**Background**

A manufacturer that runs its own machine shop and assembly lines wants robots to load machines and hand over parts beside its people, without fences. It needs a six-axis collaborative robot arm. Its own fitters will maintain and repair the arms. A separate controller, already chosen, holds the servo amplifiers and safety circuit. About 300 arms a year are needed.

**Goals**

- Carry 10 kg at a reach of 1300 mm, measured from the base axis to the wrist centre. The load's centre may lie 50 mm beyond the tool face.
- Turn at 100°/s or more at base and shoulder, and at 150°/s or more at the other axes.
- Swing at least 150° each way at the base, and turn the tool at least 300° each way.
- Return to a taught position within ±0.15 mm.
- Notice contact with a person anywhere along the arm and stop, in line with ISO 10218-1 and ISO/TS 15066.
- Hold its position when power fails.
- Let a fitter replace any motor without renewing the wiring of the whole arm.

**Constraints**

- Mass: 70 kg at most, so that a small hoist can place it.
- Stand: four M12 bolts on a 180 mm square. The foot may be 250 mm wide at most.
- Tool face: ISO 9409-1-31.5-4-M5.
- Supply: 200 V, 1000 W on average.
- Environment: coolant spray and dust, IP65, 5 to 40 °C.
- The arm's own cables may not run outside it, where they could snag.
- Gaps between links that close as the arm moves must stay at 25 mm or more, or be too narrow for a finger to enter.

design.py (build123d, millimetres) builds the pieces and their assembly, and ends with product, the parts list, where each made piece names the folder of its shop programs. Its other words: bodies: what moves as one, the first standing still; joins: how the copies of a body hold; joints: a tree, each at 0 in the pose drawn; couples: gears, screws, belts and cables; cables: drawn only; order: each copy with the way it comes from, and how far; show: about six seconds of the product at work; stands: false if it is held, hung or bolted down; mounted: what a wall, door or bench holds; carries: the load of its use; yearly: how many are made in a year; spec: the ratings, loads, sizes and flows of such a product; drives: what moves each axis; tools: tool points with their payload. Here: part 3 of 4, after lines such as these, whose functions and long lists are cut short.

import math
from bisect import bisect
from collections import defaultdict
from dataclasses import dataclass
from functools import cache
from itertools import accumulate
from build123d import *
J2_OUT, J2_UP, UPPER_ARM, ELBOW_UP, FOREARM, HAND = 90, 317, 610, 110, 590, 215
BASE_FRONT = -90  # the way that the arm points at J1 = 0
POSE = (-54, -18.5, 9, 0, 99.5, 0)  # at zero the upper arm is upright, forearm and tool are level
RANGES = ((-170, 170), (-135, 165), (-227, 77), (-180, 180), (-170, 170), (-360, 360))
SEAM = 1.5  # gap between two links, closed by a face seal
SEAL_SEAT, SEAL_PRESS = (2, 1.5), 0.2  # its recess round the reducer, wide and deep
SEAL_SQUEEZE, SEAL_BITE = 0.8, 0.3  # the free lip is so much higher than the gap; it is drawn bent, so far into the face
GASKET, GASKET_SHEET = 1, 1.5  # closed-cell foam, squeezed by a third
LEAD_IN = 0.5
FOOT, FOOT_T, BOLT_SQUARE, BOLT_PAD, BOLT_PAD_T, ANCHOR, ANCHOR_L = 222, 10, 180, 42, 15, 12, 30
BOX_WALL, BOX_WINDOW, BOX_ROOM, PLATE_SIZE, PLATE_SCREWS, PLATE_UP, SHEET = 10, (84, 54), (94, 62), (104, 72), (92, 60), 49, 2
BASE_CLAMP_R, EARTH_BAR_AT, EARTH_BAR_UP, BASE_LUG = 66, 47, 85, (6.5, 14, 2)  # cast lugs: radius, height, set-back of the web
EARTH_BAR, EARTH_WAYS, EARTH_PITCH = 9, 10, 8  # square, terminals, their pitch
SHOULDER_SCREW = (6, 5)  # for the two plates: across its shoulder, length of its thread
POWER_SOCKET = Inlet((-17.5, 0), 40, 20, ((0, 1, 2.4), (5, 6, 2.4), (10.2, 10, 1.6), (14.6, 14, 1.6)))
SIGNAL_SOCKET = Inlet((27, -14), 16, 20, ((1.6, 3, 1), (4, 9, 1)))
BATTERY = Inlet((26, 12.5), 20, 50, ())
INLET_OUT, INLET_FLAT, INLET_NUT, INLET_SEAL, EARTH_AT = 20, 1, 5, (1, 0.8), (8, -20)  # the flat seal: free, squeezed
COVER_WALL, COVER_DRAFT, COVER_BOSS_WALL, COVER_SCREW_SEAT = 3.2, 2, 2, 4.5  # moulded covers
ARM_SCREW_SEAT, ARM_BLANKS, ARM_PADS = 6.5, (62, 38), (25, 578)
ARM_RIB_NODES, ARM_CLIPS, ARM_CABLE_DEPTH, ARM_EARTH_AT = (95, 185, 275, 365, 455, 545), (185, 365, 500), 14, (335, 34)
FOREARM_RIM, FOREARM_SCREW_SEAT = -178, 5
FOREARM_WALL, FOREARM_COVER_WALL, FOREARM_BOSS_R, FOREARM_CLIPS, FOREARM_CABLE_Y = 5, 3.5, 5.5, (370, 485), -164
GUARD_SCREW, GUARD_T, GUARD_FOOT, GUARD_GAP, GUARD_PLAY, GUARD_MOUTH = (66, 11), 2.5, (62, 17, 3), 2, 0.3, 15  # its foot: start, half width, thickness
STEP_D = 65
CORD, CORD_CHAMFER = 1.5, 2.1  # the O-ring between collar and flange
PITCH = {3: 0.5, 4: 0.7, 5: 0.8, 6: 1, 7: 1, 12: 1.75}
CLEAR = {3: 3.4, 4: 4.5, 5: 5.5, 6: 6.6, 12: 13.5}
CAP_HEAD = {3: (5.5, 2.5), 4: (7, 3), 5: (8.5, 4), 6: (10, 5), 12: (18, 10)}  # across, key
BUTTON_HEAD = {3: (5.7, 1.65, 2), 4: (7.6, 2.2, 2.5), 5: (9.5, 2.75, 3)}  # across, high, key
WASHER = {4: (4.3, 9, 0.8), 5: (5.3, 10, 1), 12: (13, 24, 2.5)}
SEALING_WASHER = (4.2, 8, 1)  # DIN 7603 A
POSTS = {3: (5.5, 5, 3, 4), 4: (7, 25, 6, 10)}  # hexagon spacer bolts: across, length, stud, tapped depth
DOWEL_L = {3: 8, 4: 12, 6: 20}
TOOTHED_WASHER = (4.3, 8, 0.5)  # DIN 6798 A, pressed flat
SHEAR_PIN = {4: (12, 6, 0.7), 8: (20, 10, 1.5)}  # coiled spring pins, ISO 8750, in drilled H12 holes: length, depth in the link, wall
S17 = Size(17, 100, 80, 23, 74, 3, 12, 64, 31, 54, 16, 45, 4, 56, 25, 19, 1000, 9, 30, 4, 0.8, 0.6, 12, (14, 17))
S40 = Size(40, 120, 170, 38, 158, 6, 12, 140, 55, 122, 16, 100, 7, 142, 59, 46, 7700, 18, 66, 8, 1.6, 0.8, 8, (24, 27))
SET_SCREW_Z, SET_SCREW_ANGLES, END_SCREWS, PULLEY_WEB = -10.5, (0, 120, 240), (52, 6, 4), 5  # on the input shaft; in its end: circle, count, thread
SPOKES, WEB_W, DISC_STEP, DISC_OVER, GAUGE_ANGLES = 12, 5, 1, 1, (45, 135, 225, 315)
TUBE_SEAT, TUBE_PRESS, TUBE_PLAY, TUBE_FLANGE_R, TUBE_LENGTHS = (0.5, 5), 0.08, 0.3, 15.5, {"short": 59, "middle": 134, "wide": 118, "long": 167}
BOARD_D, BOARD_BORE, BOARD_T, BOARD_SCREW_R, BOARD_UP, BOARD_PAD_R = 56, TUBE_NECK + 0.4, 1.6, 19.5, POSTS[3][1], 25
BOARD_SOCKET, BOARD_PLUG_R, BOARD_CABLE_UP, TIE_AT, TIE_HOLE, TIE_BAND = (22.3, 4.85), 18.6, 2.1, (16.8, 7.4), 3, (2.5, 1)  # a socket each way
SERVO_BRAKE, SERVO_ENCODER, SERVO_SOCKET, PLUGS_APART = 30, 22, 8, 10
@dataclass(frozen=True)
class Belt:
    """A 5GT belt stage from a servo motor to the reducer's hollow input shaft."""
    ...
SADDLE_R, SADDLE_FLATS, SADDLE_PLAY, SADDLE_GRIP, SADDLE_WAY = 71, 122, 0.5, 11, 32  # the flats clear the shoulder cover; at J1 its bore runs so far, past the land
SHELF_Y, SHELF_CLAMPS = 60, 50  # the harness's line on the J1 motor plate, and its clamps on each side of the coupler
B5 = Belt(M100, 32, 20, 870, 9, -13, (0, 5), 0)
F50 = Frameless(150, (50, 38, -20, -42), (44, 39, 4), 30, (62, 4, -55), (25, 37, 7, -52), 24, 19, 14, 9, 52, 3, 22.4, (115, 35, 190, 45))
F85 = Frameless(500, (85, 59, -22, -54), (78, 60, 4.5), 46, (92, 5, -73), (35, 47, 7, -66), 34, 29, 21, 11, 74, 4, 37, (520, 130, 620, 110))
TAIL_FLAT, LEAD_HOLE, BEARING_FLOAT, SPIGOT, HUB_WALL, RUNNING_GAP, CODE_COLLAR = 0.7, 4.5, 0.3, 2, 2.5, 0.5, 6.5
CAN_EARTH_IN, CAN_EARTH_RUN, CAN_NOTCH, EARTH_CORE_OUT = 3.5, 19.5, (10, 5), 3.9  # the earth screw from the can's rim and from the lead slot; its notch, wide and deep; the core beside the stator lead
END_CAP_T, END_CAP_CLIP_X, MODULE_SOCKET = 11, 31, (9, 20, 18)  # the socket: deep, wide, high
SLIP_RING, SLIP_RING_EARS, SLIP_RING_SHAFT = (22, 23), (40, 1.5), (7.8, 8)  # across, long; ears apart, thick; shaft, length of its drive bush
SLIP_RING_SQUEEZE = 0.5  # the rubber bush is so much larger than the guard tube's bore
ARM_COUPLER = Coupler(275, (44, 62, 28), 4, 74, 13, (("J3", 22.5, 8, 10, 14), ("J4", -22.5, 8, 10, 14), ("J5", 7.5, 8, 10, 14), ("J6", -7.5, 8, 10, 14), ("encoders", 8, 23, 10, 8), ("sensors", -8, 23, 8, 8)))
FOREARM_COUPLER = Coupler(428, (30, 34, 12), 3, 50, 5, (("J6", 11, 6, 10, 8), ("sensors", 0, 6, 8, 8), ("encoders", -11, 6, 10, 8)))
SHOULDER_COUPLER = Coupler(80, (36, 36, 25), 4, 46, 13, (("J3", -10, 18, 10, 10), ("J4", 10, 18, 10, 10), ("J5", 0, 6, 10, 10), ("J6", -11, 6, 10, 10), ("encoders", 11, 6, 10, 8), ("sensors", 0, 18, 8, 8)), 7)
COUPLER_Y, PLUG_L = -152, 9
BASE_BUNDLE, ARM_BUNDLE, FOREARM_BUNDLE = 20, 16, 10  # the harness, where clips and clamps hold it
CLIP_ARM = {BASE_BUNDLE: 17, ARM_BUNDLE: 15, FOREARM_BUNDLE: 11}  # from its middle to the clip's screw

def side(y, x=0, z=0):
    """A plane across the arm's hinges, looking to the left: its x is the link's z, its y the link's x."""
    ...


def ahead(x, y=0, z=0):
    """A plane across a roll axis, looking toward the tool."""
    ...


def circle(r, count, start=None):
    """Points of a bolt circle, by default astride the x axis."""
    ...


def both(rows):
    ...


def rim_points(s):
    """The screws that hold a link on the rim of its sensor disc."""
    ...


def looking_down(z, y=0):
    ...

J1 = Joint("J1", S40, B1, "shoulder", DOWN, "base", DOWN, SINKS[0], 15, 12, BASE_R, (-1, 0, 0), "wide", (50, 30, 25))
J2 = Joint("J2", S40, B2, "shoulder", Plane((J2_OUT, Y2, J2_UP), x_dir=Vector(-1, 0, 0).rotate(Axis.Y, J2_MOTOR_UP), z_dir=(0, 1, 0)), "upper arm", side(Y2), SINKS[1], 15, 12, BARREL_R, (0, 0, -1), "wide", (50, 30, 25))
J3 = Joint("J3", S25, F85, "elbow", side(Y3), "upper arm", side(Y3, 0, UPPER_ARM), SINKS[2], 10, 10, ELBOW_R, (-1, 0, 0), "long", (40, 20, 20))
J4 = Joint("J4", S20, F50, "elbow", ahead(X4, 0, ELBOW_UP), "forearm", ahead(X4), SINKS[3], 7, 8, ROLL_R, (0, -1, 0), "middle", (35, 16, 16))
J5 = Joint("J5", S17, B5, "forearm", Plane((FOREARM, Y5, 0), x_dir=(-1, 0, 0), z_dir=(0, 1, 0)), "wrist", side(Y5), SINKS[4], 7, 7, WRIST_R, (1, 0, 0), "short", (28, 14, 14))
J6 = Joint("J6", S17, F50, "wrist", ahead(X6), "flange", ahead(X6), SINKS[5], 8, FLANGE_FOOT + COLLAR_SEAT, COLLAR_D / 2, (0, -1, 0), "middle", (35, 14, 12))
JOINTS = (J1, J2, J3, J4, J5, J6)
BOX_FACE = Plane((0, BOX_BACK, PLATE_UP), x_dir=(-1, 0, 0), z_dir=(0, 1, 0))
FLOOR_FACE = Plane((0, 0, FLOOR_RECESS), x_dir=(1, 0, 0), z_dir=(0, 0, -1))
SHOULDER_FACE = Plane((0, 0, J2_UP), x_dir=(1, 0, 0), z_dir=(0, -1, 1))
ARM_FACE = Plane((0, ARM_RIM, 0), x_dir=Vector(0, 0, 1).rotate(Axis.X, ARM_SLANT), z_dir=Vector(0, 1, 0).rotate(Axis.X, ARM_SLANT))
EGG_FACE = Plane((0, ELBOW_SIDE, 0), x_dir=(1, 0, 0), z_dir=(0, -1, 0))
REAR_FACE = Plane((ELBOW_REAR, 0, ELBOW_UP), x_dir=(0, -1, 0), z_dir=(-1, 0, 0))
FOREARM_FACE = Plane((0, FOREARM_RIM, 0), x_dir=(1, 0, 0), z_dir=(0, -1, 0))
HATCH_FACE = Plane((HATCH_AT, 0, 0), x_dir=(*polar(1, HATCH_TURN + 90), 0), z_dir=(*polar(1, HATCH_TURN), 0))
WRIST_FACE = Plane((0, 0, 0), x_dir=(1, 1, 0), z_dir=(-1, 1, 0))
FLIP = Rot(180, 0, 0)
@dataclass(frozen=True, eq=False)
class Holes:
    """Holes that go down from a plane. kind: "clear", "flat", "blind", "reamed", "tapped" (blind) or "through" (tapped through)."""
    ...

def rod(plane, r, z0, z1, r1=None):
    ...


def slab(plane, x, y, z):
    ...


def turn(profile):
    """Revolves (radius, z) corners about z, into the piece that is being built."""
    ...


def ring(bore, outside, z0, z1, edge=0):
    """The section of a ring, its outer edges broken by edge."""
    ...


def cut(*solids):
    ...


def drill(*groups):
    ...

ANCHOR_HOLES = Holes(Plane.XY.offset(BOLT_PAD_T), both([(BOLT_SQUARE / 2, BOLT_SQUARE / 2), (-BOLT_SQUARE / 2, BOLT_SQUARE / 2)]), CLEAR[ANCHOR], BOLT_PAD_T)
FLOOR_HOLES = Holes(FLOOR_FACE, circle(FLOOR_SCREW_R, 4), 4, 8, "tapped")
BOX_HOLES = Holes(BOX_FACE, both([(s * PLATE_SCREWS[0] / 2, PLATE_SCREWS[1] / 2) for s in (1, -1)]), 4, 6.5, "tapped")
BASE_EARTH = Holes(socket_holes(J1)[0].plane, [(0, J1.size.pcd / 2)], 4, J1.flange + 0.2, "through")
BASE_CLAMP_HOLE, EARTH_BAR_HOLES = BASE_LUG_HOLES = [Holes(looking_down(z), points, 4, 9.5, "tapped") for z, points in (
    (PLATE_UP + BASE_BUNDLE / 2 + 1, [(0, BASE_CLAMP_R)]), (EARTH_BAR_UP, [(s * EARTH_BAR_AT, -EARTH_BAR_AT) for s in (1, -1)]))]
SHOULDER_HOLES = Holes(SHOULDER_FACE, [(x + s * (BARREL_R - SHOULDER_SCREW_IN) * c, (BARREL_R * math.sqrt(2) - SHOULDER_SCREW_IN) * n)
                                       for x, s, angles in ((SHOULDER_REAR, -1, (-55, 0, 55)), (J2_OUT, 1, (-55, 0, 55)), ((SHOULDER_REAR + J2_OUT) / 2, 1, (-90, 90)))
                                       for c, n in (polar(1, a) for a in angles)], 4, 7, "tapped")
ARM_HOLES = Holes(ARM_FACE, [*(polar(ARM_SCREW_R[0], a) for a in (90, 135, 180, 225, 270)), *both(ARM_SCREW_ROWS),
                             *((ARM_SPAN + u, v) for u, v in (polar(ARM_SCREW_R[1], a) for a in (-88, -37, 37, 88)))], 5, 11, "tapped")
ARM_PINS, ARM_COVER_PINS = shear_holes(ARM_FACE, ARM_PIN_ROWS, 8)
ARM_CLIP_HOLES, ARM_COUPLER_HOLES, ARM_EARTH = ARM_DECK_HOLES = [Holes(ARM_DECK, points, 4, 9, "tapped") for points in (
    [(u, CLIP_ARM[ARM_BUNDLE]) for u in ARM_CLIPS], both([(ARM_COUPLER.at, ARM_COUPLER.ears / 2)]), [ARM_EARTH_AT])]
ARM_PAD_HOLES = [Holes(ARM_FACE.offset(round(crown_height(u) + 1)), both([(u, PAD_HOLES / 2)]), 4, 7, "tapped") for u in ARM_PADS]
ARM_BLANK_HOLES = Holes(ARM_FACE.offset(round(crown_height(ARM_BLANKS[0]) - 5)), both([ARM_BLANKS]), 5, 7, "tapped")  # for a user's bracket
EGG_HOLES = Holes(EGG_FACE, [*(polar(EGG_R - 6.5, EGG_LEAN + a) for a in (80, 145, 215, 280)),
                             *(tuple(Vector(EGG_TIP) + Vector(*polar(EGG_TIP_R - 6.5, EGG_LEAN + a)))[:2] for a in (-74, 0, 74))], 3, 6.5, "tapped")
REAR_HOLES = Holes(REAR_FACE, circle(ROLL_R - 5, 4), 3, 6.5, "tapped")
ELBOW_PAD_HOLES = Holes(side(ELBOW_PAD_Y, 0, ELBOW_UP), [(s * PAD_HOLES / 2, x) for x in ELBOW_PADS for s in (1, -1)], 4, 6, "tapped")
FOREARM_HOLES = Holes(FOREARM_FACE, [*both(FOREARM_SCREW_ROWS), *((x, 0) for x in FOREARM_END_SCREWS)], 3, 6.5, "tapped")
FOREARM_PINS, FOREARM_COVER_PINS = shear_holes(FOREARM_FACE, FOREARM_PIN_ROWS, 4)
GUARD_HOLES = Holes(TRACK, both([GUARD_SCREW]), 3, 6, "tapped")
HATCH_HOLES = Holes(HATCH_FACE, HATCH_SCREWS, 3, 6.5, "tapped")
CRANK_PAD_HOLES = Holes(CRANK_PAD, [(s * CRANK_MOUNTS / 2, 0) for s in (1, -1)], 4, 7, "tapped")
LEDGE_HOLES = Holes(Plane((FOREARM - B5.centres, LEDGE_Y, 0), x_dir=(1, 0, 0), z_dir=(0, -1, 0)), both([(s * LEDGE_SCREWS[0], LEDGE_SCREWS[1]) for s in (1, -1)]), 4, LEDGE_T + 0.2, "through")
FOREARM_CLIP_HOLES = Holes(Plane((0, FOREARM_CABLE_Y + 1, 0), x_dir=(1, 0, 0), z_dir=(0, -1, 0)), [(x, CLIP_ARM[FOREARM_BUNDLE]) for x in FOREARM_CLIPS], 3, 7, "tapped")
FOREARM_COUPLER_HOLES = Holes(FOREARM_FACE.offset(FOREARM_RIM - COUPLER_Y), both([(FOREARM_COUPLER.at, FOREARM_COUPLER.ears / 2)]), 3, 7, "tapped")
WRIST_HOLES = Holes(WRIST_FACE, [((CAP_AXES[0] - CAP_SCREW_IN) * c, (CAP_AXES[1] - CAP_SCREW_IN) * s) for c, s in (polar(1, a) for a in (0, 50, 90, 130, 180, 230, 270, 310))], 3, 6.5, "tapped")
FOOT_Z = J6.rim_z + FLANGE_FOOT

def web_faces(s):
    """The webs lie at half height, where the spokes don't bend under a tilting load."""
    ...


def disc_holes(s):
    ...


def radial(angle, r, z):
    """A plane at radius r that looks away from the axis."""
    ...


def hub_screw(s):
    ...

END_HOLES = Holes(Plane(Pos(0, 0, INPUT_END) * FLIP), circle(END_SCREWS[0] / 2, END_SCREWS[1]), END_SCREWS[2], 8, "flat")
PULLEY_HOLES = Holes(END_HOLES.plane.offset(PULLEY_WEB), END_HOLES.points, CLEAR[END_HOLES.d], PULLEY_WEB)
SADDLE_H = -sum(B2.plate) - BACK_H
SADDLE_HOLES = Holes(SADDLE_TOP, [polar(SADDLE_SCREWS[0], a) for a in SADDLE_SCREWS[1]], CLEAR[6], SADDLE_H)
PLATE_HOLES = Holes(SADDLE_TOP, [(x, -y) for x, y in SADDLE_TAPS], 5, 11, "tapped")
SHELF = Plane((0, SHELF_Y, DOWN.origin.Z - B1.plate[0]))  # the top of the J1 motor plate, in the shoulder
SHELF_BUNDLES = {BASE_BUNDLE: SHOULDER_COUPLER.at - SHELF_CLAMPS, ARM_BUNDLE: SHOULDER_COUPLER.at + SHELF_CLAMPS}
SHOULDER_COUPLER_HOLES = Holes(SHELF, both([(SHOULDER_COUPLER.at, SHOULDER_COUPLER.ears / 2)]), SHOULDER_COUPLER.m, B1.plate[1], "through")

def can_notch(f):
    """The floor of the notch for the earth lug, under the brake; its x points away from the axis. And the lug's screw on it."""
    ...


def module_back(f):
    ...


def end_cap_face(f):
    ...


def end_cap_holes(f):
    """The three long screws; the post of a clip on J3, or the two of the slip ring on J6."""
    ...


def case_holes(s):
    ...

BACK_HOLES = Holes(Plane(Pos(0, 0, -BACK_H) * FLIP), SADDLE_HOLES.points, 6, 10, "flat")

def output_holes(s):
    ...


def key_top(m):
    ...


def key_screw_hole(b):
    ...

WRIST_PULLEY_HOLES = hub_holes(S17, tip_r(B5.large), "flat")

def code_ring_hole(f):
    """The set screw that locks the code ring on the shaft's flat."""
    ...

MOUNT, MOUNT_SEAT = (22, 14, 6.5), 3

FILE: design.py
def make_inlet(inlet):
    """A keyed connector, or the battery's holder with its screw cap; z = 0 is the outside of the plate."""
    r = inlet.d / 2
    mouth = [(r, 3), (r, INLET_OUT), (r - 2, INLET_OUT), (r - 2, 8), (0, 8)] if inlet.pins else [(r + 2, 3), (r + 2, 12), (0, 12)]
    with BuildPart() as body:
        turn([(0, -inlet.depth), (r - 1.5, -inlet.depth), (r - 1.5, -11), (r, -11), (r, INLET_SEAL[1]), (r + 3, INLET_SEAL[1]), (r + 3, 3), *mouth])
        cut(slab(Plane.XY, (-r, r), (r - INLET_FLAT, r), (-11, 0)))
        if inlet.pins:
            add(slab(Plane.XY, (-1, 1), (r - 3, r - 1.5), (8, INLET_OUT - 1)))
            add([Pos(*p) * rod(Plane.XY, d / 2, 8, 15) for radius, count, d in inlet.pins for p in circle(radius, count)])
    return body.part


def make_inlet_seal(inlet):
    with BuildPart() as seal:
        turn(ring(inlet.d, inlet.d + 6, 0, INLET_SEAL[0]))
    return seal.part


def make_inlet_nut(inlet):
    with BuildPart() as nut:
        turn(ring(inlet.d, inlet.d + 7, 0, INLET_NUT, 0.5))
    return nut.part


EAR_T = 2


def make_coupler(c):
    length, width, height = c.size
    with BuildPart() as block:
        with BuildSketch():
            SlotCenterToCenter(c.ears, 2 * c.m + 2, rotation=90)
        extrude(amount=EAR_T)
        drill(Holes(Plane.XY.offset(EAR_T), both([(0, c.ears / 2)]), CLEAR[c.m], EAR_T))
        add(slab(Plane.XY, (PLUG_L - length / 2, length / 2 - PLUG_L), (-width / 2, width / 2), (0, height)))
        for _, across, up, wide, high in c.plugs:
            add(slab(ahead(0, across, up), (-wide / 2, wide / 2), (-high / 2, high / 2), (-length / 2, length / 2)))
            add(slab(ahead(0, across, up), (-1.5, 1.5), (0, high / 2 + 1.5), (2 - length / 2, length / 2 - 2)))  # latch
    return block.part


LUG_T, LUG_REACH, LUG_UP = 0.8, 13, 2.2


def make_earth_lug():
    with BuildPart() as lug:
        turn(ring(WASHER[4][0], 8, 0, LUG_T))
        add([slab(Plane.XY, (3, 9), (-1.8, 1.8), (0, LUG_T)), rod(ahead(0, 0, LUG_UP), 2, 7, LUG_REACH)])
    return lug.part


EARTH_TERMINALS = [(k - (EARTH_WAYS - 1) / 2) * EARTH_PITCH for k in range(EARTH_WAYS)]


def make_earth_bar():
    """The star point of the protective earth: one screw terminal a conductor."""
    with BuildPart() as bar:
        Box(2 * EARTH_BAR_AT + EARTH_BAR, EARTH_BAR, EARTH_BAR, align=(Align.CENTER, Align.CENTER, Align.MIN))
        drill(Holes(Plane.XY.offset(EARTH_BAR), [(s * EARTH_BAR_AT, 0) for s in (1, -1)], CLEAR[4], EARTH_BAR))
        for x in EARTH_TERMINALS:
            add(Pos(x, 0) * rod(Plane.XY, 3, EARTH_BAR, EARTH_BAR + 2.5))
            cut(rod(side(0, x, EARTH_BAR / 2), 2, -EARTH_BAR, EARTH_BAR), slab(Plane.XY, (x - 0.5, x + 0.5), (-3, 3), (EARTH_BAR + 1.3, EARTH_BAR + 2.5)))
    return bar.part


def make_slip_ring_housing():
    """z = 0 is the face of its ears."""
    (d, length), (apart, thick), shaft = SLIP_RING, SLIP_RING_EARS, SLIP_RING_SHAFT[0]
    with BuildPart() as housing:
        with BuildSketch():
            SlotCenterToCenter(apart, 8, rotation=90)
        extrude(amount=thick)
        add(rod(Plane.XY, d / 2, 0, length))
        cut(rod(Plane.XY, S17.tube[1] / 2 + 1, 0, 2), rod(Plane.XY, shaft / 2 + 0.03, 0, length - 2))
        drill(Holes(Plane.XY.offset(thick), both([(0, apart / 2)]), CLEAR[3], thick))
    return housing.part


def make_slip_ring_rotor():
    """Its end carries the drive bush."""
    shaft, bush = SLIP_RING_SHAFT
    with BuildPart() as rotor:
        add(rod(Plane.XY, shaft / 2, -bush, SLIP_RING[1] - 2.1))
    return rotor.part


def make_slip_ring_bush():
    """Bonded to the rotor and pressed into the guard tube: it turns the rotor, and gives as the tube grows with heat."""
    shaft, length = SLIP_RING_SHAFT
    with BuildPart() as bush:
        turn(ring(shaft, S17.tube[0] + SLIP_RING_SQUEEZE, -length, 0, LEAD_IN))
    return bush.part


def make_o_ring():
    with BuildPart() as seal:
        Torus((STEP_D + CORD) / 2, CORD / 2)
    return seal.part


def hex_socket(key, top, depth):
    with BuildSketch(Plane.XY.offset(top)) as hexagon:
        RegularPolygon(key / 2, 6, major_radius=False)
    extrude(hexagon.sketch, amount=-depth, mode=Mode.SUBTRACT)


def shank(m, length, top=0):
    tip = min(0.12 * m, 0.6)
    return [(0, -length), (m / 2 - tip, -length), (m / 2, tip - length), (m / 2, top)]


def make_cap_screw(m, length):
    r, key = CAP_HEAD[m][0] / 2, CAP_HEAD[m][1]
    with BuildPart() as screw:
        turn([*shank(m, length), (r, 0), (r, 0.9 * m), (0.9 * r, m), (0, m)])
        hex_socket(key, m, 0.55 * m)
    return screw.part


def make_button_screw(m, length):
    d, height, key = BUTTON_HEAD[m]
    with BuildPart() as screw:
        turn([*shank(m, length), (d / 2, 0), (d / 2, 0.15 * height), (0.455 * d, 0.4 * height), (0.36 * d, 0.75 * height), (0.62 * key, height), (0, height)])
        hex_socket(key, height, 0.6 * height)
    return screw.part


def make_shoulder_screw():
    """Its shoulder seats on the base when the plate has squeezed its gasket."""
    (d, thread), (head, height, key), grip = SHOULDER_SCREW, BUTTON_HEAD[5], GASKET + SHEET
    with BuildPart() as screw:
        turn([*shank(4, grip + thread, -grip), (d / 2, -grip), (d / 2, 0), (head / 2, 0), (head / 2, height - 0.5), (head / 2 - 0.5, height), (0, height)])
        hex_socket(key, height, 0.6 * height)
    return screw.part


def make_set_screw(m, length):
    with BuildPart() as screw:
        turn([*shank(m, length), (0, 0)])
        hex_socket(m / 2, 0, 0.39 * length)
    return screw.part


def make_washer(bore, outside, thickness):
    with BuildPart() as washer:
        turn(ring(bore, outside, 0, thickness))
    return washer.part


NUT = (7, 3.2)  # M4


def make_nut():
    with BuildPart() as nut:
        with BuildSketch():
            RegularPolygon(NUT[0] / 2, 6, major_radius=False)
            Circle(2, mode=Mode.SUBTRACT)
        extrude(amount=NUT[1])
    return nut.part


def make_dowel(d):
    with BuildPart() as pin:
        turn([(0, 0), (0.4 * d, 0), (d / 2, 0.1 * d), (d / 2, DOWEL_L[d] - 0.1 * d), (0.4 * d, DOWEL_L[d]), (0, DOWEL_L[d])])
    return pin.part


def make_shear_pin(d):
    """Drawn as fitted, its coils as one wall."""
    length, _, wall = SHEAR_PIN[d]
    with BuildPart() as pin:
        turn(ring(d - 2 * wall, d, 0, length, wall / 2))
    return pin.part


# ---- Where everything goes, and in what order ----
LINK = {"base": Pos(0, 0, ANCHOR_L - BOLT_PAD_T - WASHER[ANCHOR][2])}  # the anchor bolts reach down into the stand
LINK["shoulder"] = LINK["base"] * Rot(0, 0, BASE_FRONT + POSE[0])
LINK["upper arm"] = LINK["shoulder"] * Pos(J2_OUT, 0, J2_UP) * Rot(0, POSE[1], 0)
LINK["elbow"] = LINK["upper arm"] * Pos(0, 0, UPPER_ARM) * Rot(0, POSE[2], 0)
LINK["forearm"] = LINK["elbow"] * Pos(0, 0, ELBOW_UP) * Rot(POSE[3], 0, 0)
LINK["wrist"] = LINK["forearm"] * Pos(FOREARM, 0, 0) * Rot(0, POSE[4], 0)
LINK["flange"] = LINK["wrist"] * Rot(POSE[5], 0, 0)

PLACES, BODIES, PIECES, JOINS, COUPLES, DRIVES, HINGES, CABLES, PULLEYS = defaultdict(list), {name: [] for name in LINK}, {}, [], [], [], [], [], {}


def xyz(v):
    return [round(c, 4) for c in v]


def way(frame, *direction):
    return xyz((frame * Pos(direction or (0, 0, 1))).position - frame.position)


def put(name, body, places, **what):
    """Places copies of a piece on a body, and returns their names."""
    PIECES.setdefault(name, what)
    names = []
    for place in places if isinstance(places, list) else [places]:
        PLACES[name].append(place)
        names.append(f"{name}-{len(PLACES[name])}")
    BODIES.setdefault(body, []).extend(names)
    return names


def made(name, material, finish):
    return dict(folder=name.lower().replace(" ", "_"), material=material, finish=finish)


def piece(name, body, places, material, finish):
    return put(name, body, places, **made(name, material, finish))


def step(names, frame, travel, *direction):
    return {"put": names, "from": way(frame, *direction), "travel": travel}

def group(name, steps, frame, travel, *direction):
    return [{"group": name, "steps": steps}, step(["@" + name], frame, travel, *direction)]


def screws(m, length, body, places, button=False, travel=0):
    """A step that drives screws in along their own axes."""
    name, standard, finish = ("Button screw", "ISO7380", "stainless steel") if button else ("Cap screw", "ISO4762", "blackened steel")
    return step(put(f"{name} M{m}x{length}", body, places, bought=f"{standard} M{m}x{length}", finish=finish), places[0], travel or length + 2)


def on(frame, holes, up=0):
    return [frame * place for place in holes.places(up)]


def washers_and_screws(m, length, body, places, aside=None, travel=0):
    """aside: the way by which they are brought over their holes, where something overhangs them."""
    washers = put(f"Washer M{m}", body, places, bought=f"ISO7089 M{m}", finish="blackened steel")
    steps = [step(washers, places[0], travel or 5), screws(m, length, body, [p * Pos(0, 0, WASHER[m][2]) for p in places], travel=travel)]
    return [{"put": s["put"], "path": [way(places[0], 0, 0, length + 2), aside]} for s in steps] if aside else steps


def set_screw(m, length, body, hole):
    """A set screw that stands on the floor of its hole."""
    return step(put(f"Set screw M{m}x{length}", body, hole * Pos(0, 0, length), bought=f"ISO4026 M{m}x{length}"), hole, 14)


def hub_screws(j):
    s, m = j.size, hub_screw(j.size)
    return [set_screw(m, 2 * m, f"{j.name} input", frames(j)[0] * radial(a, (s.shaft - m) / 2, SET_SCREW_Z).location) for a in SET_SCREW_ANGLES]


def thread(male, d, z0, z1, pitch=0):
    return dict(male=male, d=d, pitch=pitch or PITCH[d], to=[0, 0, z1], **{"from": [0, 0, z0]})


def posts(m, body, places):
    across, length, stud, tapped = POSTS[m]
    ends = [thread(True, m, 0, -stud), thread(False, m, length, length - tapped)]
    return step(put(f"Post M{m}", body, places, bought=f"hexagon spacer bolt M{m} x {length}", material="brass", finish="nickel", grams=round(across ** 2 * length / 150, 1), threads=ends), places[0], stud + 3)


def threads(*groups):
    return [dict(male=False, d=h.d, pitch=PITCH[h.d], to=xyz(b.position), **{"from": xyz(a.position)}) for h in groups for a, b in zip(h.places(), h.places(-h.depth))]


def frames(j):
    return LINK[j.holder] * j.seat.location, LINK[j.driven] * j.out.location


def reducer(j):
    """The step that lays out a reducer; its joint and its input shaft's."""
    s, (seat, out), k = j.size, frames(j), JOINTS.index(j)
    unit = dict(bought=f"hollow strain wave reducer unit with crossed-roller bearing, size {s.number}, {s.ratio}:1", material="steel")
    parts = (put(f"Flexspline {s.number}", j.holder, seat, **unit, finish="steel", grams=round(0.26 * s.grams), threads=threads(BACK_HOLES) if s is S40 else [])
             + put(f"Output bearing {s.number}", j.holder, seat, **unit, finish="blackened steel", grams=round(0.25 * s.grams))
             + put(f"Circular spline {s.number}", j.driven, out, **unit, finish="steel", grams=round(0.34 * s.grams), threads=threads(output_holes(s)))
             + put(f"Wave generator {s.number}", f"{j.name} input", seat, **unit, finish="steel", grams=round(0.15 * s.grams), threads=threads(END_HOLES) if s is S40 else []))
    links = list(LINK)
    HINGES.append(dict(name=j.name, type="hinge", on=links[k], moves=links[k + 1], at=xyz((seat * Pos(0, 0, s.flange / 2)).position), axis=way(seat, 0, 0, -1 if j is J1 else 1), range=[a - POSE[k] for a in RANGES[k]]))
    HINGES.append(dict(name=f"{j.name} input", type="hinge", on=j.holder, moves=f"{j.name} input", at=xyz(seat.position), axis=way(seat)))
    COUPLES.append(dict(follows=f"{j.name} input", drive=j.name, ratio=-(s.ratio + 1) if j is J3 else s.ratio + 1, between=[parts[3], parts[0 if j.holder == links[k + 1] else 2]], unit=True))
    return {"put": parts}


def belt_gear(j):
    """Reducer with its pulley; at J1 and J2 also the saddle for the motor."""
    seat, body, gear, back = frames(j)[0], f"{j.name} input", reducer(j), (0, 0, -1)
    if j is J5:
        PULLEYS[j] = put("J5 input pulley", body, seat, bought=f"timing pulley 5GT, {B5.large} teeth, two flanges, bore {S17.shaft}", material="aluminium", finish="aluminium", grams=50, threads=threads(*WRIST_PULLEY_HOLES))
        return [gear, step(PULLEYS[j], seat, 12, *back), *hub_screws(j)]
    PULLEYS[j] = piece("Input pulley", body, seat, *LIGHT)
    return [gear, step(PULLEYS[j], seat, 12, *back), screws(END_HOLES.d, 12, body, on(seat, PULLEY_HOLES), travel=30),
            step(piece("Motor saddle", j.holder, seat, *LIGHT), seat, SADDLE_H + 5, *back), screws(6, 20, j.holder, on(seat, SADDLE_HOLES, SADDLE_GRIP - SADDLE_H), travel=45)]


def cap_frame(j):
    return frames(j)[0] * end_cap_face(j.motor).location


def can_earth(j):
    """The place of the earth lug in a can's notch. It points to the lead slot of brake and encoder."""
    floor, screw = can_notch(j.motor)
    slot = floor.to_local_coords(Vector(-j.motor.lead_r - EARTH_CORE_OUT, 0, 0)) - Vector(screw)
    return frames(j)[0] * floor.location * Pos(screw) * Rot(0, 0, math.degrees(math.atan2(slot.Y, slot.X)))


SLIP_RING_AT = cap_frame(J6) * Pos(0, 0, POSTS[3][1])


def slip_ring():
    """J6 turns twice round: its board gets the sensor bus through a slip ring, so that no cable twists there."""
    unit = dict(bought=f"capsule slip ring {SLIP_RING[0]} mm, 6 ways of 2 A, gold on gold, with ears and a rubber drive bush of 50 Shore A", material="PBT-GF30", finish="black plastic")
    parts, feet = put("Slip ring housing", "wrist", SLIP_RING_AT, **unit, grams=14) + put("Slip ring rotor", "flange", SLIP_RING_AT, **unit, grams=3), on(frames(J6)[0], end_cap_holes(F50)[1])
    parts += put("Slip ring bush", "flange", SLIP_RING_AT, bought=unit["bought"], material="rubber NBR", finish="black rubber", grams=1)
    JOINS.append([parts[2], f"Guard tube {J6.tube}-2", "press"])
    return [posts(3, "wrist", feet), step(parts, SLIP_RING_AT, 20), screws(3, 5, "wrist", [p * Pos(0, 0, POSTS[3][1] + SLIP_RING_EARS[1]) for p in feet])]


def frameless_gear(j, rated, peak, speed):
    """Reducer with motor, brake and encoder in line behind it."""
    s, f, seat, body, back = j.size, j.motor, frames(j)[0], f"{j.name} input", (0, 0, -1)
    kit, d = f"frameless servo motor {f.stator[0]} mm, 200 V {f.watts} W", f.stator[0]
    bearing = dict(bought="BEARING 6805") if f is F50 else dict(bought="ball bearing 6807, 35 x 47 x 7", material="steel", finish="steel", grams=14)
    brake, encoder = dict(bought=f"hollow spring-applied brake {d}, 24 V", material="steel"), dict(bought=f"hollow absolute encoder {d}, 17 bit multi-turn, 5 V", material="aluminium")
    gear = reducer(j)
    shaft = piece(f"{j.name} rotor shaft", body, seat, "steel C45", "blackened steel")
    rotor = put(f"Magnet rotor {d}", body, seat, bought=kit, material="steel", finish="nickel", grams=f.grams[1])
    stator = put(f"Stator {d}", j.holder, seat, bought=kit, material="copper", finish="copper", grams=f.grams[0])
    rings = [put(f"Rotor bearing {f.bearing[0]} {name}", b, seat * Pos(0, 0, f.bearing[3]), **bearing)[0] for name, b in (("inner ring", body), ("outer ring", j.holder))]
    can = piece(f"{j.name} motor can", j.holder, seat, *LIGHT)
    brakes = put(f"Brake {d}", j.holder, seat, **brake, finish="blackened steel", grams=round(0.85 * f.grams[2])) + put(f"Brake disc {d}", body, seat, **brake, finish="steel", grams=round(0.15 * f.grams[2]))
    coders = put(f"Encoder {d}", j.holder, seat, **encoder, finish="#a02020 plastic", grams=round(0.7 * f.grams[3])) + put(f"Code ring {d}", body, seat, **encoder, finish="aluminium", grams=round(0.3 * f.grams[3]), threads=threads(code_ring_hole(f)))
    JOINS.extend([[rotor[0], shaft[0], "glue"], [stator[0], can[0], "glue"], [rings[0], shaft[0], "press"], [rings[1], can[0], "glue"]])  # glue: epoxy, and retaining compound on the outer ring
    DRIVES.append(dict(joint=j.name, by=stator + rotor, rated=rated, peak=peak, speed=speed, brake=True))
    reach = CODE_COLLAR - module_back(f)
    return [gear, step(shaft, seat, 12, *back), *hub_screws(j), step(rotor, seat, reach, *back), step(rings, seat, reach / 2, *back),
            *group(f"{j.name} stator", [{"put": can}, step(stator, seat, 60), *earth_point(j.holder, can_earth(j), button=True)], seat, reach + 5, *back), step(brakes, seat, reach / 2, *back), step(coders, seat, 22, *back),
            set_screw(3, 3, body, on(seat, code_ring_hole(f), -code_ring_hole(f).depth)[0]), step(piece(f"End cap {d}", j.holder, seat, *LIGHT), seat, 25, *back),
            screws(f.m, 10 * f.m + 10, j.holder, on(seat, end_cap_holes(f)[0])), *(slip_ring() if j is J6 else [])]


def fit_gear(j, gear):
    """Sets the reducer into its seat, then seal, sensor disc, guard tube and amplifier board."""
    s, (seat, out) = j.size, frames(j)
    hub = out * Pos(0, 0, j.rim_z - DISC_STEP)
    disc = piece(f"Sensor disc {s.number}", j.driven, out, "alloy steel 42CrMo4", "nickel")
    pin = put(f"Dowel {s.m}", j.driven, out * Pos(s.pcd / 2, 0, j.rim_z + s.m - DOWEL_L[s.m]), bought=f"ISO2338 {s.m}x{DOWEL_L[s.m]}")
    gauges = put("Strain gauge", j.driven, [out * Rot(0, 0, a) * Pos(s.hub_r + s.spoke / 2, 0, web_faces(s)[1]) for a in GAUGE_ANGLES], bought="foil shear strain gauge, half bridge, 1 kOhm", material="polyimide", finish="#c07020 plastic", grams=0.007)
    tube = piece(f"Guard tube {j.tube}", j.driven, hub, "acetal (POM)", "white plastic")
    seal = put(f"Face seal {s.number}", j.holder, seat * Pos(0, 0, j.end_z), bought=f"V-lip face seal NBR {s.d} x {j.seal_d} x {SEAL_SEAT[1] + SEAM + SEAL_SQUEEZE:g}", material="rubber NBR", finish="black rubber", grams=round(s.d / 60, 1))
    board = piece("Sensor board", j.driven, hub * Pos(0, 0, BOARD_UP), "FR4", "green")
    tie = put("Cable tie", j.driven, hub * Pos(TIE_AT[0], 0, BOARD_UP + BOARD_T), bought=f"cable tie {TIE_BAND[0]} mm", material="PA6", finish="black plastic", grams=0.1)
    JOINS.extend([[pin[0], disc[0], "press"], [tube[0], disc[0], "press"], *([g, disc[0], "glue"] for g in gauges)])  # the dowel is m6 in H7, between two blind holes
    JOINS.extend([[seal[0], f"{j.holder.capitalize()}-1", "press"], [tie[0], board[0], "tie"]])
    feet = on(out, disc_holes(s)[3])
    return [*group(f"{j.name} gear", gear, seat, 150), screws(s.m, j.screws[0], j.holder, on(seat, case_holes(s))), step(seal, seat, 40),
            *group(f"{j.name} sensor", [{"put": disc}, step(pin, out, 20), step(gauges, out, s.disc_t)], out, 20), screws(s.m, j.screws[1], j.driven, on(out, disc_holes(s)[0])),
            step(tube, out, TUBE_LENGTHS[j.tube] + 5), posts(3, j.driven, feet), step(board, out, 10), screws(3, 5, j.driven, [p * Pos(0, 0, BOARD_UP + BOARD_T) for p in feet]),
            {"put": tie, "in_place": "tied"}]


def rim_places(j):
    return [frames(j)[1] * Pos(*p, j.rim_z + j.flange) for p in rim_points(j.size)]


def rim_screws(j):
    return screws(j.size.m, j.screws[2], j.driven, rim_places(j), travel=200 if j in (J4, J5) else 0)


def collar_screws():
    length, places = J6.screws[2], rim_places(J6)
    what = dict(bought=f"socket cap screw M3x{length} A2-70 with an O-ring in a groove under its head", material="stainless steel", finish="stainless steel", grams=1.1, threads=[thread(True, 3, 0, -length)])
    return step(put("Sealing screw", "flange", places, **what), places[0], 22)


def motor_frame(j):
    return frames(j)[0] * Pos(j.motor.centres, 0, j.motor.plate[0]) * (FLIP if j is J5 else Location()) * Rot(0, 0, j.motor.twist)


def servo(j, plate, stock, rated, peak, speed):
    """The steps that put plate, key and pulley on a housed motor, and the step that lays its belt, slack, round that pulley."""
    b, m, frame, seat, body = j.motor, j.motor.motor, motor_frame(j), frames(j)[0], f"{j.name} motor"
    unit = dict(bought=f"AC servo motor 200 V {m.watts} W with 24 V brake and absolute encoder, {m.frame} mm frame", material="steel")
    parts = [put(f"{j.name} motor {name}", where, frame, **unit, finish=finish, grams=round(share * m.grams))[0]
             for name, where, finish, share in (("stator", j.holder, "black paint", 0.52), ("rotor", body, "steel", 0.2), ("brake", j.holder, "dark grey paint", 0.23), ("encoder", j.holder, "#a02020 plastic", 0.05))]
    place = frame * Pos(0, 0, abs(b.middle - b.plate[0]))
    pulley = put(f"{j.name} motor pulley", body, place, bought=f"timing pulley 5GT, {b.small} teeth, two flanges, bore {m.shaft} with keyway", material="aluminium", finish="aluminium", grams=b.small + 10, threads=threads(key_screw_hole(b)))
    key = put(f"Key {m.key[0]}", body, place, bought="parallel key DIN 6885 A {0} x {0} x {1}".format(*m.key), material="steel", finish="steel", grams=round(m.key[0] ** 2 * m.key[1] / 140, 1))
    belt = put(f"{j.name} belt", j.holder, seat, bought=f"timing belt 5GT {b.length} x {b.width}", material="rubber CR", finish="black rubber", grams=round(b.length * b.width / 250))
    HINGES.append(dict(name=body, type="hinge", on=j.holder, moves=body, at=xyz(frame.position), axis=way(seat)))
    COUPLES.append(dict(follows=body, drive=f"{j.name} input", between=[pulley[0], PULLEYS[j][0]], belt=belt[0]))
    DRIVES.append(dict(joint=j.name, by=parts[:2], rated=rated, peak=peak, speed=speed, brake=True))
    fixing = screws(m.m, 2 * math.floor((m.flange + b.plate[1]) / 2), j.holder, [frame * Pos(*p, -m.flange) * FLIP for p in circle(m.pcd / 2, 4)])  # their tips stay inside the plate
    return [{"put": parts}, step(piece(f"{j.name} motor plate", j.holder, plate, *stock), frame, 35), fixing, step(key, frame, 10, 1, 0, 0), step(pulley, frame, 25),
            set_screw(4, 5, body, place * radial(0, key_top(m), 0).location)], {"put": belt, "in_place": "wound"}


def shoulder_motor(j, rated, peak, speed, *path):
    """Motor, plate and belt go in as one, and the belt slides onto the input pulley. The plate is drawn back to tension it, and screwed down."""
    seat = frames(j)[0]
    motor, belt = servo(j, seat * Pos(0, 0, j.motor.plate[0]), LIGHT, rated, peak, speed)
    if j is J1:
        motor += coupler("Shoulder coupler", SHOULDER_COUPLER, "shoulder", SHOULDER_COUPLER_HOLES)
        motor += [s for d, x in SHELF_BUNDLES.items() for s in clamp(d, "shoulder", LINK["shoulder"] * SHELF.location * Pos(x, CLIP_ARM[d]))]
    return [{"group": f"{j.name} motor", "steps": [*motor, belt]}, {"put": [f"@{j.name} motor"], "path": [way(LINK["shoulder"], *move) for move in path]},
            *washers_and_screws(PLATE_HOLES.d, 18, j.holder, on(seat, PLATE_HOLES, j.motor.plate[1]), travel=200)]


def lined(cover, name, body, frame):
    """The steps that stick a self-adhesive gasket under a cover."""
    sheet = piece(name, body, frame, *FOAM)
    JOINS.append([sheet[0], cover[0], "glue"])
    return [{"put": cover}, step(sheet, frame, 10, 0, 0, -1)]


def close(name, body, face, holes, seat, length, material, finish, travel=25):
    """A cover with its gasket, and its screws. A cast cover is drawn down over its shear pins onto its stops, and closes its link's section against torsion."""
    frame = LINK[body] * face.location
    return [*group(name.lower(), lined(piece(name, body, LINK[body], material, finish), f"{name} gasket", body, frame), frame, travel),
            screws(holes.d, length, body, on(LINK[body], holes, seat), button=True)]


def shear_pins(body, holes, cover):
    d, length, places = holes.d, SHEAR_PIN[holes.d][0], on(LINK[body], holes, -holes.depth)
    pins = put(f"Shear pin {d}", body, places, bought=f"coiled spring pin ISO 8750 {d} x {length}", material="spring steel", finish="blackened steel", grams=round(d * d * length / 270, 1))
    JOINS.extend([pin, other, "press"] for pin in pins for other in (f"{body.capitalize()}-1", f"{cover}-1"))
    return step(pins, places[0], length)


def pulley_guard():
    seat = frames(J5)[0]
    return [step(piece("Pulley guard", "forearm", seat, "PA12", "black plastic"), seat, 30, 0, 0, -1), screws(GUARD_HOLES.d, 8, "forearm", on(LINK["forearm"], GUARD_HOLES, GUARD_FOOT[2]))]


def tie_mounts(body, places):
    mounts = put("Tie mount", body, places, bought="cable tie mount, screw type, 22 x 14", material="PA6", finish="#e6e4d4 plastic", grams=1.5)
    return [step(mounts, places[0], 10), screws(4, 8, body, [p * Pos(0, 0, MOUNT_SEAT) for p in places], button=True)]


def p_clips(bundle, m, body, places):
    clips = put(f"Cable clip {bundle}", body, places, bought=f"P-clip {bundle} mm", material="PA6", finish="black plastic", grams=round(bundle / 6, 1))
    return [step(clips, places[0], 40), screws(m, 2 * m + 2, body, [p * Pos(0, 0, 2) for p in places])]


def clamp(bundle, body, place):
    """Where a joint's twist of the harness ends, short of the contacts."""
    grip = put(f"Harness clamp {bundle}", body, place, bought=f"ratchet P-clamp {bundle} mm, releasable", material="PA6", finish="black plastic", grams=round(bundle / 6, 1))
    return [step(grip, place, 30), screws(4, 10, body, [place * Pos(0, 0, 2)])]


def elbow_clip():
    """Takes the harness's pull off the guard tube of J3."""
    foot = on(frames(J3)[0], end_cap_holes(F85)[1])[0]
    return [posts(4, "elbow", [foot]), *p_clips(ARM_BUNDLE, 4, "elbow", [foot * Pos(0, 0, POSTS[4][1])])]


def coupler_frame(c, body, holes):
    return LINK[body] * holes.plane.location * Pos(c.at, 0)


def coupler(name, c, body, holes):
    what, places = f"panel block of keyed, latching couplers: {len(c.plugs) - 2} x 6 poles, {c.amps} A, for 200 V motors, with an earth rail, and one for each bus", on(LINK[body], holes, EAR_T)
    block = put(name, body, coupler_frame(c, body, holes), bought=what, material="PBT-GF30", finish="black plastic", grams=round(math.prod(c.size) / 800))
    return [step(block, places[0], 40), screws(holes.d, 2 * holes.d + 2, body, places, travel=40)]


def toothed_washer(body, frame):
    return step(put("Toothed washer M4", body, frame, bought=f"serrated lock washer DIN 6798 A {TOOTHED_WASHER[0]}", material="steel", finish="zinc steel", grams=0.14), frame, 12)


def earth_lug(body, frame):
    return step(put("Earth lug", body, frame, bought="crimp ring terminal M4", material="copper", finish="tin", grams=0.8), frame, 12)


def earth_point(body, frame, button=False):
    """A lug on a screw of its own. The washer under it bites into a machined face that is left bare."""
    lug = frame * Pos(0, 0, TOOTHED_WASHER[2])
    return [toothed_washer(body, frame), earth_lug(body, lug), screws(4, 8, body, [lug * Pos(0, 0, LUG_T)], button)]


def earth_stud(frame):
    """One nut clamps the connector plate's earth screw, its washer biting into the masked plate; a second holds the lug."""
    washer, nut = TOOTHED_WASHER[2], lambda z: step(put("Earth nut", "base", frame * Pos(0, 0, z), bought="ISO4032 M4"), frame, 14)
    lug = washer + NUT[1]
    return [toothed_washer("base", frame), nut(washer), earth_lug("base", frame * Pos(0, 0, lug)), toothed_washer("base", frame * Pos(0, 0, lug + LUG_T)), nut(lug + LUG_T + washer)]


def earth_bar():
    bar = put("Earth bar", "base", BAR_FRAME, bought=f"earth bar, nickel-plated brass, {EARTH_WAYS} screw terminals for 0.5 to 6 mm2", material="brass", finish="nickel", grams=65)
    return [step(bar, BAR_FRAME, EARTH_BAR_UP), screws(4, 16, "base", on(LINK["base"], EARTH_BAR_HOLES, EARTH_BAR), travel=EARTH_BAR_UP)]


def shoulder_screws(holes):
    (d, length), grip = SHOULDER_SCREW, GASKET + SHEET
    places, what = on(LINK["base"], holes, grip), f"low-head shoulder screw M4 x {length}, shoulder {d} x {grip}"
    return step(put("Shoulder screw", "base", places, bought=what, material="stainless steel", finish="stainless steel", grams=2.3, threads=[thread(True, 4, -grip, -grip - length)]), places[0], 12)


def base_plates():
    base = LINK["base"]
    floor, panel = (base * face.offset(GASKET).location for face in (FLOOR_FACE, BOX_FACE))
    outside, steel = panel * Pos(0, 0, SHEET), ("steel DC01", "black paint")
    panel_steps = lined(piece("Connector plate", "base", panel, *steel), "Connector gasket", "base", base * BOX_FACE.location)
    for name, inlet, what in (("Power socket", POWER_SOCKET, "round keyed panel connector {}, 7 poles of 23 A and 24 of 13 A, supply inlet for 200 V and 24 V"),
                              ("Signal socket", SIGNAL_SOCKET, "round keyed panel connector {}, 12 poles, 3 A, supply inlet for 12 V and 5 V"),
                              ("Battery", BATTERY, "encoder backup battery, AA lithium 3.6 V, with fuse and blocking diode in a screw-cap panel holder {}")):
        d, at = inlet.d, Pos(*inlet.at)
        seal = put(f"{name} seal", "base", outside * at, bought=f"flat panel seal NBR for M{d}, {INLET_SEAL[0]} thick", material="rubber NBR", finish="black rubber", grams=d / 80)
        panel_steps += [step(seal, panel, 6), step(put(name, "base", outside * at, bought=what.format(f"M{d}, IP67"), material="zinc", finish="nickel", grams=3 * d, threads=[thread(True, d, -1, -11, 1)]), panel, inlet.depth + 5),
                        step(put(f"{name} nut", "base", panel * at * Pos(0, 0, -INLET_NUT), bought=f"ring nut M{d}x1", material="brass", finish="nickel", grams=d / 2, threads=[thread(False, d, 0, INLET_NUT, 1)]), panel, inlet.depth + 5, 0, 0, -1)]
    washer = put("Sealing washer M4", "base", outside * Pos(*EARTH_AT), bought="copper sealing ring DIN 7603 A {} x {} x {}".format(*SEALING_WASHER), material="copper", finish="copper", grams=0.3)
    panel_steps += [step(washer, panel, 6), screws(4, 14, "base", [outside * Pos(*EARTH_AT, SEALING_WASHER[2])], button=True), *earth_stud(LUGS["plate"])]
    return [*earth_point("base", LUGS["base"]), *earth_bar(), *clamp(BASE_BUNDLE, "base", on(base, BASE_CLAMP_HOLE)[0]), *group("connectors", panel_steps, panel, 60), shoulder_screws(BOX_HOLES),
            *group("floor", lined(piece("Floor plate", "base", floor, *steel), "Floor gasket", "base", base * FLOOR_FACE.location), floor, 30), shoulder_screws(FLOOR_HOLES)]


def casting(name, body, finish):
    return piece(name, body, LINK[body], CAST, finish)


GREY, WHITE = "#7d7f84 paint", "#f2f2f4 paint"
PLATE, LIGHT, MOULDED = ("mild steel S235", "zinc steel"), ("aluminium 6061-T6", "aluminium"), ("PC-ABS", "#f2f2f4 plastic")
CAST, FOAM = "aluminium A356", ("foam", "black rubber")  # the foundry heat-treats the castings to T6 before they are machined; the discs' 42CrMo4 is bought quenched and tempered
OUT = [frames(j)[1] for j in JOINTS]
LUGS = {"base": on(LINK["base"], BASE_EARTH, -J1.flange)[0] * FLIP * Rot(0, 0, 90), "upper arm": on(LINK["upper arm"], ARM_EARTH)[0] * Rot(0, 0, 180),
        "plate": LINK["base"] * BOX_FACE.location * Pos(*EARTH_AT, GASKET) * Rot(0, 0, 80) * FLIP}
BAR_FRAME = LINK["base"] * looking_down(EARTH_BAR_UP, EARTH_BAR_AT).location
# Rated and peak torque: motor (its rated torque, and three times that at peak) x ratio x 0.75, or what the reducer bears if that is less.
# The motors are rated at 3000 rpm, and run under 5000 at the joints' top speeds.
# The peak of J2 is held to what the J1 bearing allows as a tilting moment.
# Screws of the drives, set screws and the belts' tensioning screws go in with thread locker, which isn't listed as a join
ORDER = [{"put": casting("Base", "base", "#1c1c1e paint")},
         *group("shoulder", [{"put": casting("Shoulder", "shoulder", GREY)}, *fit_gear(J1, belt_gear(J1))], Location(), 90), rim_screws(J1), *fit_gear(J2, belt_gear(J2)),
         *shoulder_motor(J2, 382, 738, 120, (0, -18, 0), (0, 0, -6), (0, -75, 0), (0, -120, 120)), *shoulder_motor(J1, 345, 738, 120, (0, 0, 17), (8, 0, 9), (0, -200, 0)),
         step(casting("Upper arm", "upper arm", GREY), OUT[1], 70), rim_screws(J2),
         *group("elbow", [{"put": casting("Elbow", "elbow", WHITE)}, *fit_gear(J3, frameless_gear(J3, 140, 229, 180)), *fit_gear(J4, frameless_gear(J4, 36, 107, 180))], OUT[2], 60, 0, 0, -1), rim_screws(J3),
         step(casting("Forearm", "forearm", WHITE), OUT[3], 50), rim_screws(J4), *fit_gear(J5, belt_gear(J5))]
ledge = LINK["forearm"] * LEDGE_HOLES.plane.location
motor, belt = servo(J5, ledge, PLATE, 38, 70, 180)
ORDER += [*group("J5 motor", motor, ledge, 130), belt, *washers_and_screws(4, 12, "forearm", on(LINK["forearm"], LEDGE_HOLES, B5.plate[1])), *pulley_guard(),
          *coupler("Forearm coupler", FOREARM_COUPLER, "forearm", FOREARM_COUPLER_HOLES),
          step(casting("Wrist", "wrist", WHITE), OUT[4], 60), rim_screws(J5), *fit_gear(J6, frameless_gear(J6, 36, 70, 180)),
          step(piece("Tool flange", "flange", OUT[5], "stainless steel 303", "polished stainless steel"), OUT[5], 20),
          step(put("O-ring", "flange", OUT[5] * Pos(0, 0, FOOT_Z + CORD / 2), bought=f"ORING {STEP_D}x{CORD}"), OUT[5], 30),
          step(piece("Collar", "flange", OUT[5], "stainless steel 303", "polished stainless steel"), OUT[5], 50), collar_screws(),
          *coupler("Arm coupler", ARM_COUPLER, "upper arm", ARM_COUPLER_HOLES), *earth_point("upper arm", LUGS["upper arm"]), *elbow_clip(),
          *p_clips(ARM_BUNDLE, 4, "upper arm", on(LINK["upper arm"], ARM_CLIP_HOLES)), *p_clips(FOREARM_BUNDLE, 3, "forearm", on(LINK["forearm"], FOREARM_CLIP_HOLES)), *base_plates(),
          *close("Shoulder cover", "shoulder", SHOULDER_FACE, SHOULDER_HOLES, COVER_SCREW_SEAT, 10, "PC-ABS", "#7d7f84 plastic", 110),
          shear_pins("upper arm", ARM_PINS, "Arm cover"), *close("Arm cover", "upper arm", ARM_FACE, ARM_HOLES, ARM_SCREW_SEAT, 16, CAST, WHITE),
          *close("Elbow cover", "elbow", EGG_FACE, EGG_HOLES, COVER_SCREW_SEAT, 10, *MOULDED), *close("Rear cap", "elbow", REAR_FACE, REAR_HOLES, COVER_SCREW_SEAT, 10, *MOULDED),
          shear_pins("forearm", FOREARM_PINS, "Forearm cover"), *close("Forearm cover", "forearm", FOREARM_FACE, FOREARM_HOLES, FOREARM_SCREW_SEAT, 10, CAST, WHITE),
          *close("Hatch", "forearm", HATCH_FACE, HATCH_HOLES, COVER_SCREW_SEAT, 10, *MOULDED), *close("Wrist cap", "wrist", WRIST_FACE, WRIST_HOLES, COVER_SCREW_SEAT, 10, *MOULDED),
          screws(5, 6, "upper arm", on(LINK["upper arm"], ARM_BLANK_HOLES), button=True),
          *tie_mounts("upper arm", [on(LINK["upper arm"], h)[1] * Rot(0, 0, 90) for h in ARM_PAD_HOLES]),
          *tie_mounts("elbow", on(LINK["elbow"], ELBOW_PAD_HOLES)[::2]), *tie_mounts("forearm", on(LINK["forearm"], CRANK_PAD_HOLES))]
for s in (1, -1):  # the finished robot is set on its stand
    ORDER += washers_and_screws(ANCHOR, ANCHOR_L, "base", [p for p in on(LINK["base"], ANCHOR_HOLES) if s * p.position.X > 0], [s * FOOT / 2, 0, 0])

# ---- Electrics. The servo amplifiers, the supplies and the two-channel stop circuit are in the controller. ----
# Power socket, from the controller: 18 phases, 6 brake pairs and protective earth. J1, J2 and earth have the 23 A poles.
#   three-phase 200 V from one amplifier an axis: J1 3.9 A (12 peak), J2 4.7 A (15), J3 3 A (9), J4 and J6 1 A (3.5), J5 0.9 A (3)
#   24 V, 2.2 A in all, one switched output a brake. The controller fuses each rail and limits each motor's current.
#   One lead an axis: six loose ETFE cores in a braid, which twist freely. Phases 0.75 mm2 (Ø1.55) for J1 to J3, else 0.3 (Ø1.15); earth 0.75; brake 0.25 (Ø1.1).
#   One 2.5 mm2 wire joins the earth pole to the earth bar in the base. There the six earth cores start, each on its own terminal, and enter their leads' braids.
#   In J3, J4 and J6 sleeved leads run on from the socket to stator and brake, and the earth core to a lug on the can, whose flange earths elbow or wrist.
#   The housed motors are earthed in their plugs, which also clamp their leads. Connector plate and base have a wire from the bar, the upper arm one from its coupler's earth rail.
# Signal socket: two screened buses.
#   Encoder bus, three pairs: 5 V, 0.6 A; RS-485; 3.6 V from the battery in the connector plate. It ends at J6, and a stub is spliced to each other encoder.
#   Sensor bus, two pairs: 12 V, 0.25 A; RS-485. Each pair, Ø1.4 with a served screen, lies loose in the sleeve and twists by itself.
#   It comes to each board and leaves it by a plug of its own, has a plug in each coupler, and crosses J6 by the slip ring, two ways a supply pole.
#   A board has two channels, each with its own 5 V regulator, gauge bridge, 24-bit converter and processor, which takes off the bridge's zero and sends the torque with a check sum.
# A stop takes the three-phase power and the 24 V away, so that all brakes fall.
# After a flat battery, a parted encoder bus or a belt change, a gauge pin in the zero marks gives each encoder its turn count again.
# A clamp in the base and one on each side of the shoulder coupler take the twist of J1 and J2; a loop of slack lets the connector plate come out.
# Parted at that coupler, the harness draws back through either shoulder belt and motor plate, and its plugs pass the guard tubes one at a time.
# The bundle is laced, and tied to the motors where cables branch off; these ties aren't drawn
def lead(d, corners, finish="black rubber"):
    """A cable through corners (body, point), each rounded to a little over three diameters."""
    ways = [(b[1] - a[1]).normalized() for a, b in zip(corners, corners[1:])]
    through = [[corners[0][0], xyz(corners[0][1]), xyz(ways[0])]]
    for (body, p), a, b in zip(corners[1:], ways, ways[1:]):
        reach = max(3.25 * d * math.tan(math.radians(a.get_angle(b)) / 2), d / 2)
        through += [[body, xyz(p - a * reach), xyz(a)], [body, xyz(p + b * reach), xyz(b)]]
    CABLES.append(dict(d=d, finish=finish, through=through + [[corners[-1][0], xyz(corners[-1][1]), xyz(ways[-1])]]))


def points(body, *corners, frame=None):
    return [(body, ((frame or LINK[body]) * Pos(*p)).position) for p in corners]


def strand(path, across):
    """One cable's corners in the bundle that follows path: it keeps its place in the bundle's section."""
    ways = [(b[1] - a[1]).normalized() for a, b in zip(path, path[1:])]
    axes, out = [axis.rotate(Axis.Y, BUNDLE_ROLL) for axis in (Vector(1, 0, 0), Vector(0, 0, 1))], []
    for k, ((body, p), a, b) in enumerate(zip(path, [ways[0], *ways], [*ways, ways[-1]])):
        middle = BASE_MIDDLE if k < corners_to(1, 4) else ARM_MIDDLE if k < corners_to(3, 0) else (0, 0)
        shift = sum((axis * (c - m) for axis, c, m in zip(axes, across, middle)), Vector())
        out.append((body, p + shift - a * shift.dot(b) / (1 + a.dot(b))))
        axes = [axis - (a + b) * axis.dot(b) / (1 + a.dot(b)) for axis in axes]
    return out


on_arm = LINK["upper arm"] * ARM_FACE.location
LOOP_R, FOREARM_OVER, BUNDLE_ROLL = BASE_CLAMP_R - CLIP_ARM[BASE_BUNDLE], -186.8, -127  # the loop in the base; the harness over the pulley guard; the bundle's turn about itself
in_clamp = lambda d, dx: (SHELF_BUNDLES[d] + dx, SHELF_Y, SHELF.origin.Z + d / 2 + 1)
RUNS = [  # the harness from joint to joint; it twists in each guard tube
    points("base", *((x * LOOP_R, y * LOOP_R, PLATE_UP) for x, y in ((1, 1), (1, -1), (-1, -1), (-1, 0), (0, 0))), (0, 0, 110)),
    points("shoulder", (0, 0, 235), (0, 0, 288), (0, *in_clamp(BASE_BUNDLE, 0)[1:]), in_clamp(BASE_BUNDLE, 11), in_clamp(ARM_BUNDLE, -11), in_clamp(ARM_BUNDLE, 24),
           (in_clamp(ARM_BUNDLE, 24)[0], SHELF_Y, J2_UP + 8), (J2_OUT, SHELF_Y + 12, J2_UP), (J2_OUT, 125, J2_UP)),
    points("upper arm", (0, 205, 0), (0, 274, 0)) + points("upper arm", (100, 0, 4), *((u, 0, -ARM_CABLE_DEPTH) for u in (160, 205, 345, 525)), frame=on_arm) + points("upper arm", (0, 196, UPPER_ARM), (0, 140, UPPER_ARM)),
    points("elbow", (0, 25, 0), (0, -36, 0), (0, -36, 60), (-22, 0, ELBOW_UP), (22, 0, ELBOW_UP)),
    points("forearm", (115, 0, 0), (178, 0, 0), (205, -62, 31), (250, -128, 31), *((x, FOREARM_CABLE_Y, 0) for x in (320, 381, 474, 497)), (552, FOREARM_OVER, 0), (FOREARM, FOREARM_OVER, 0), (FOREARM, -160, 0)),
    points("wrist", (0, -140, 0), (0, 0, 0))]
HARNESS = [corner for run in RUNS for corner in run]
POWER, BUS, EARTH = "#e07818 rubber", "#3a6a40 rubber", "#9ab020 plastic"
BUNDLE = {"J1": (5.5, (7.7, 0.3)), "J2": (5.5, (0.7, -9.2)), "J3": (5.5, (4.2, -4.4)), "J4": (4.5, (-3.6, -4.3)), "J5": (4.5, (0, 4.4)), "J6": (4.5, (2.4, 0.3)),
          "encoders": (5, (-2.5, 0.3)), "sensors": (3, (0.1, -2.8))}  # diameter, place in the bundle; it fills a guard tube to 38% at most
BASE_MIDDLE, ARM_MIDDLE = (2, -2.3), (0.7, -1.2)  # the middle of what runs up to the shoulder coupler, and of what runs on along the upper arm
STUB_D, SPLICE = 4, 22  # an encoder's stub, and how far before its turn it is spliced on
corners_to = lambda run, count: sum(map(len, RUNS[:run])) + count
BREAKS = [(c, body, coupler_frame(c, body, holes), corners_to(*before)) for c, body, holes, before in (
    (ARM_COUPLER, "upper arm", ARM_COUPLER_HOLES, (2, 5)), (FOREARM_COUPLER, "forearm", FOREARM_COUPLER_HOLES, (4, 6)), (SHOULDER_COUPLER, "shoulder", SHOULDER_COUPLER_HOLES, (1, 4)))]
TURN_OFFS = {J1: ((1, 3), [in_clamp(BASE_BUNDLE, 14), (52, 44, 300)], 24), J2: ((1, 1), [(0, 0, 268)], 14), J3: ((3, 2), [], 20), J4: ((3, 3), [], 24), J5: ((4, 1), [(172, 0, 0)], 24),
             J6: ((5, 1), [(0, -70, 0)], 48)}  # the last corner of the harness that a motor's cables follow, any corners of their own, the straight before the socket
BOARDS = ((0, 6), (2, 1), (2, 8), (4, 1), (5, 1), (5, 2))  # the corner before each board
PANEL = LINK["base"] * BOX_FACE.location * Pos(0, 0, GASKET + SHEET)


def pole(name, socket):
    """Where a cable leaves the back of its socket."""
    across = BUNDLE[name][1]
    return (PANEL * Pos(*socket.at, -socket.depth)).position + Vector(across[0], 0, across[1]).rotate(Axis.Y, BUNDLE_ROLL)


def branch(name, socket, path, finish, stops=()):
    """From a socket in the base along path. It is parted at its couplers and at stops: (corner, way in, way out)."""
    d, start = BUNDLE[name][0], pole(name, socket)
    couplers = [(at, *(points(body, *((s * (c.size[0] / 2 + x), *plug[:2]) for x in (c.straight, 0)), frame=frame) for s in (-1, 1)))
                for c, body, frame, at in BREAKS for cable, *plug in c.plugs if cable == name]
    corners, done = [("base", start), ("base", start - Vector(0, 14, 0))], 0
    for at, into, onward in sorted([*couplers, *stops], key=lambda stop: stop[0]):
        lead(d, [*corners, *path[done:at], *into], finish)
        corners, done = onward[::-1], at
    if path[done:]:
        lead(d, [*corners, *path[done:]], finish)


def to_motor(j, name):
    """The corners of a motor's lead, or of the encoder bus, from the base to that motor's socket."""
    (last, own, straight), m, aside = TURN_OFFS[j], j.motor, PLUGS_APART / 2 * (-1 if name == j.name else 1)
    if isinstance(m, Belt):
        plug = points(j.holder, *((m.motor.encoder_d / 2 + SERVO_SOCKET + x, aside, SERVO_ENCODER / 2 - m.motor.length) for x in (straight, 0)), frame=motor_frame(j))
    else:
        plug = points(j.holder, *((-m.lead_r, aside, module_back(m) - MODULE_SOCKET[2] - z) for z in (straight, 0)), frame=frames(j)[0])
    return strand(HARNESS[:corners_to(*last)] + points(j.holder, *own) + plug[:1], BUNDLE[name][1])[:-1] + plug


hubs = {j: out * Pos(0, 0, j.rim_z - DISC_STEP) for j, out in zip(JOINTS, OUT)}
to_board = lambda j, s: points(j.driven, *((x, s * y, BOARD_UP + BOARD_T + BOARD_CABLE_UP) for x, y in ((1, 1.55), (BOARD_PLUG_R, BOARD_SOCKET[1]))), frame=hubs[j])
to_lug = lambda body, frame, up=0: points(body, *((LUG_REACH + x, 0, up + TOOTHED_WASHER[2] + LUG_UP) for x in (10, 0)), frame=frame)
from_bar = lambda k: points("base", *((EARTH_TERMINALS[k], y, EARTH_BAR / 2) for y in (0, -16)), frame=BAR_FRAME)
over_j6 = (len(HARNESS), points("wrist", (0, 0, SLIP_RING[1]), frame=SLIP_RING_AT), points("flange", (0, 0, -SLIP_RING_SHAFT[1]), frame=SLIP_RING_AT))
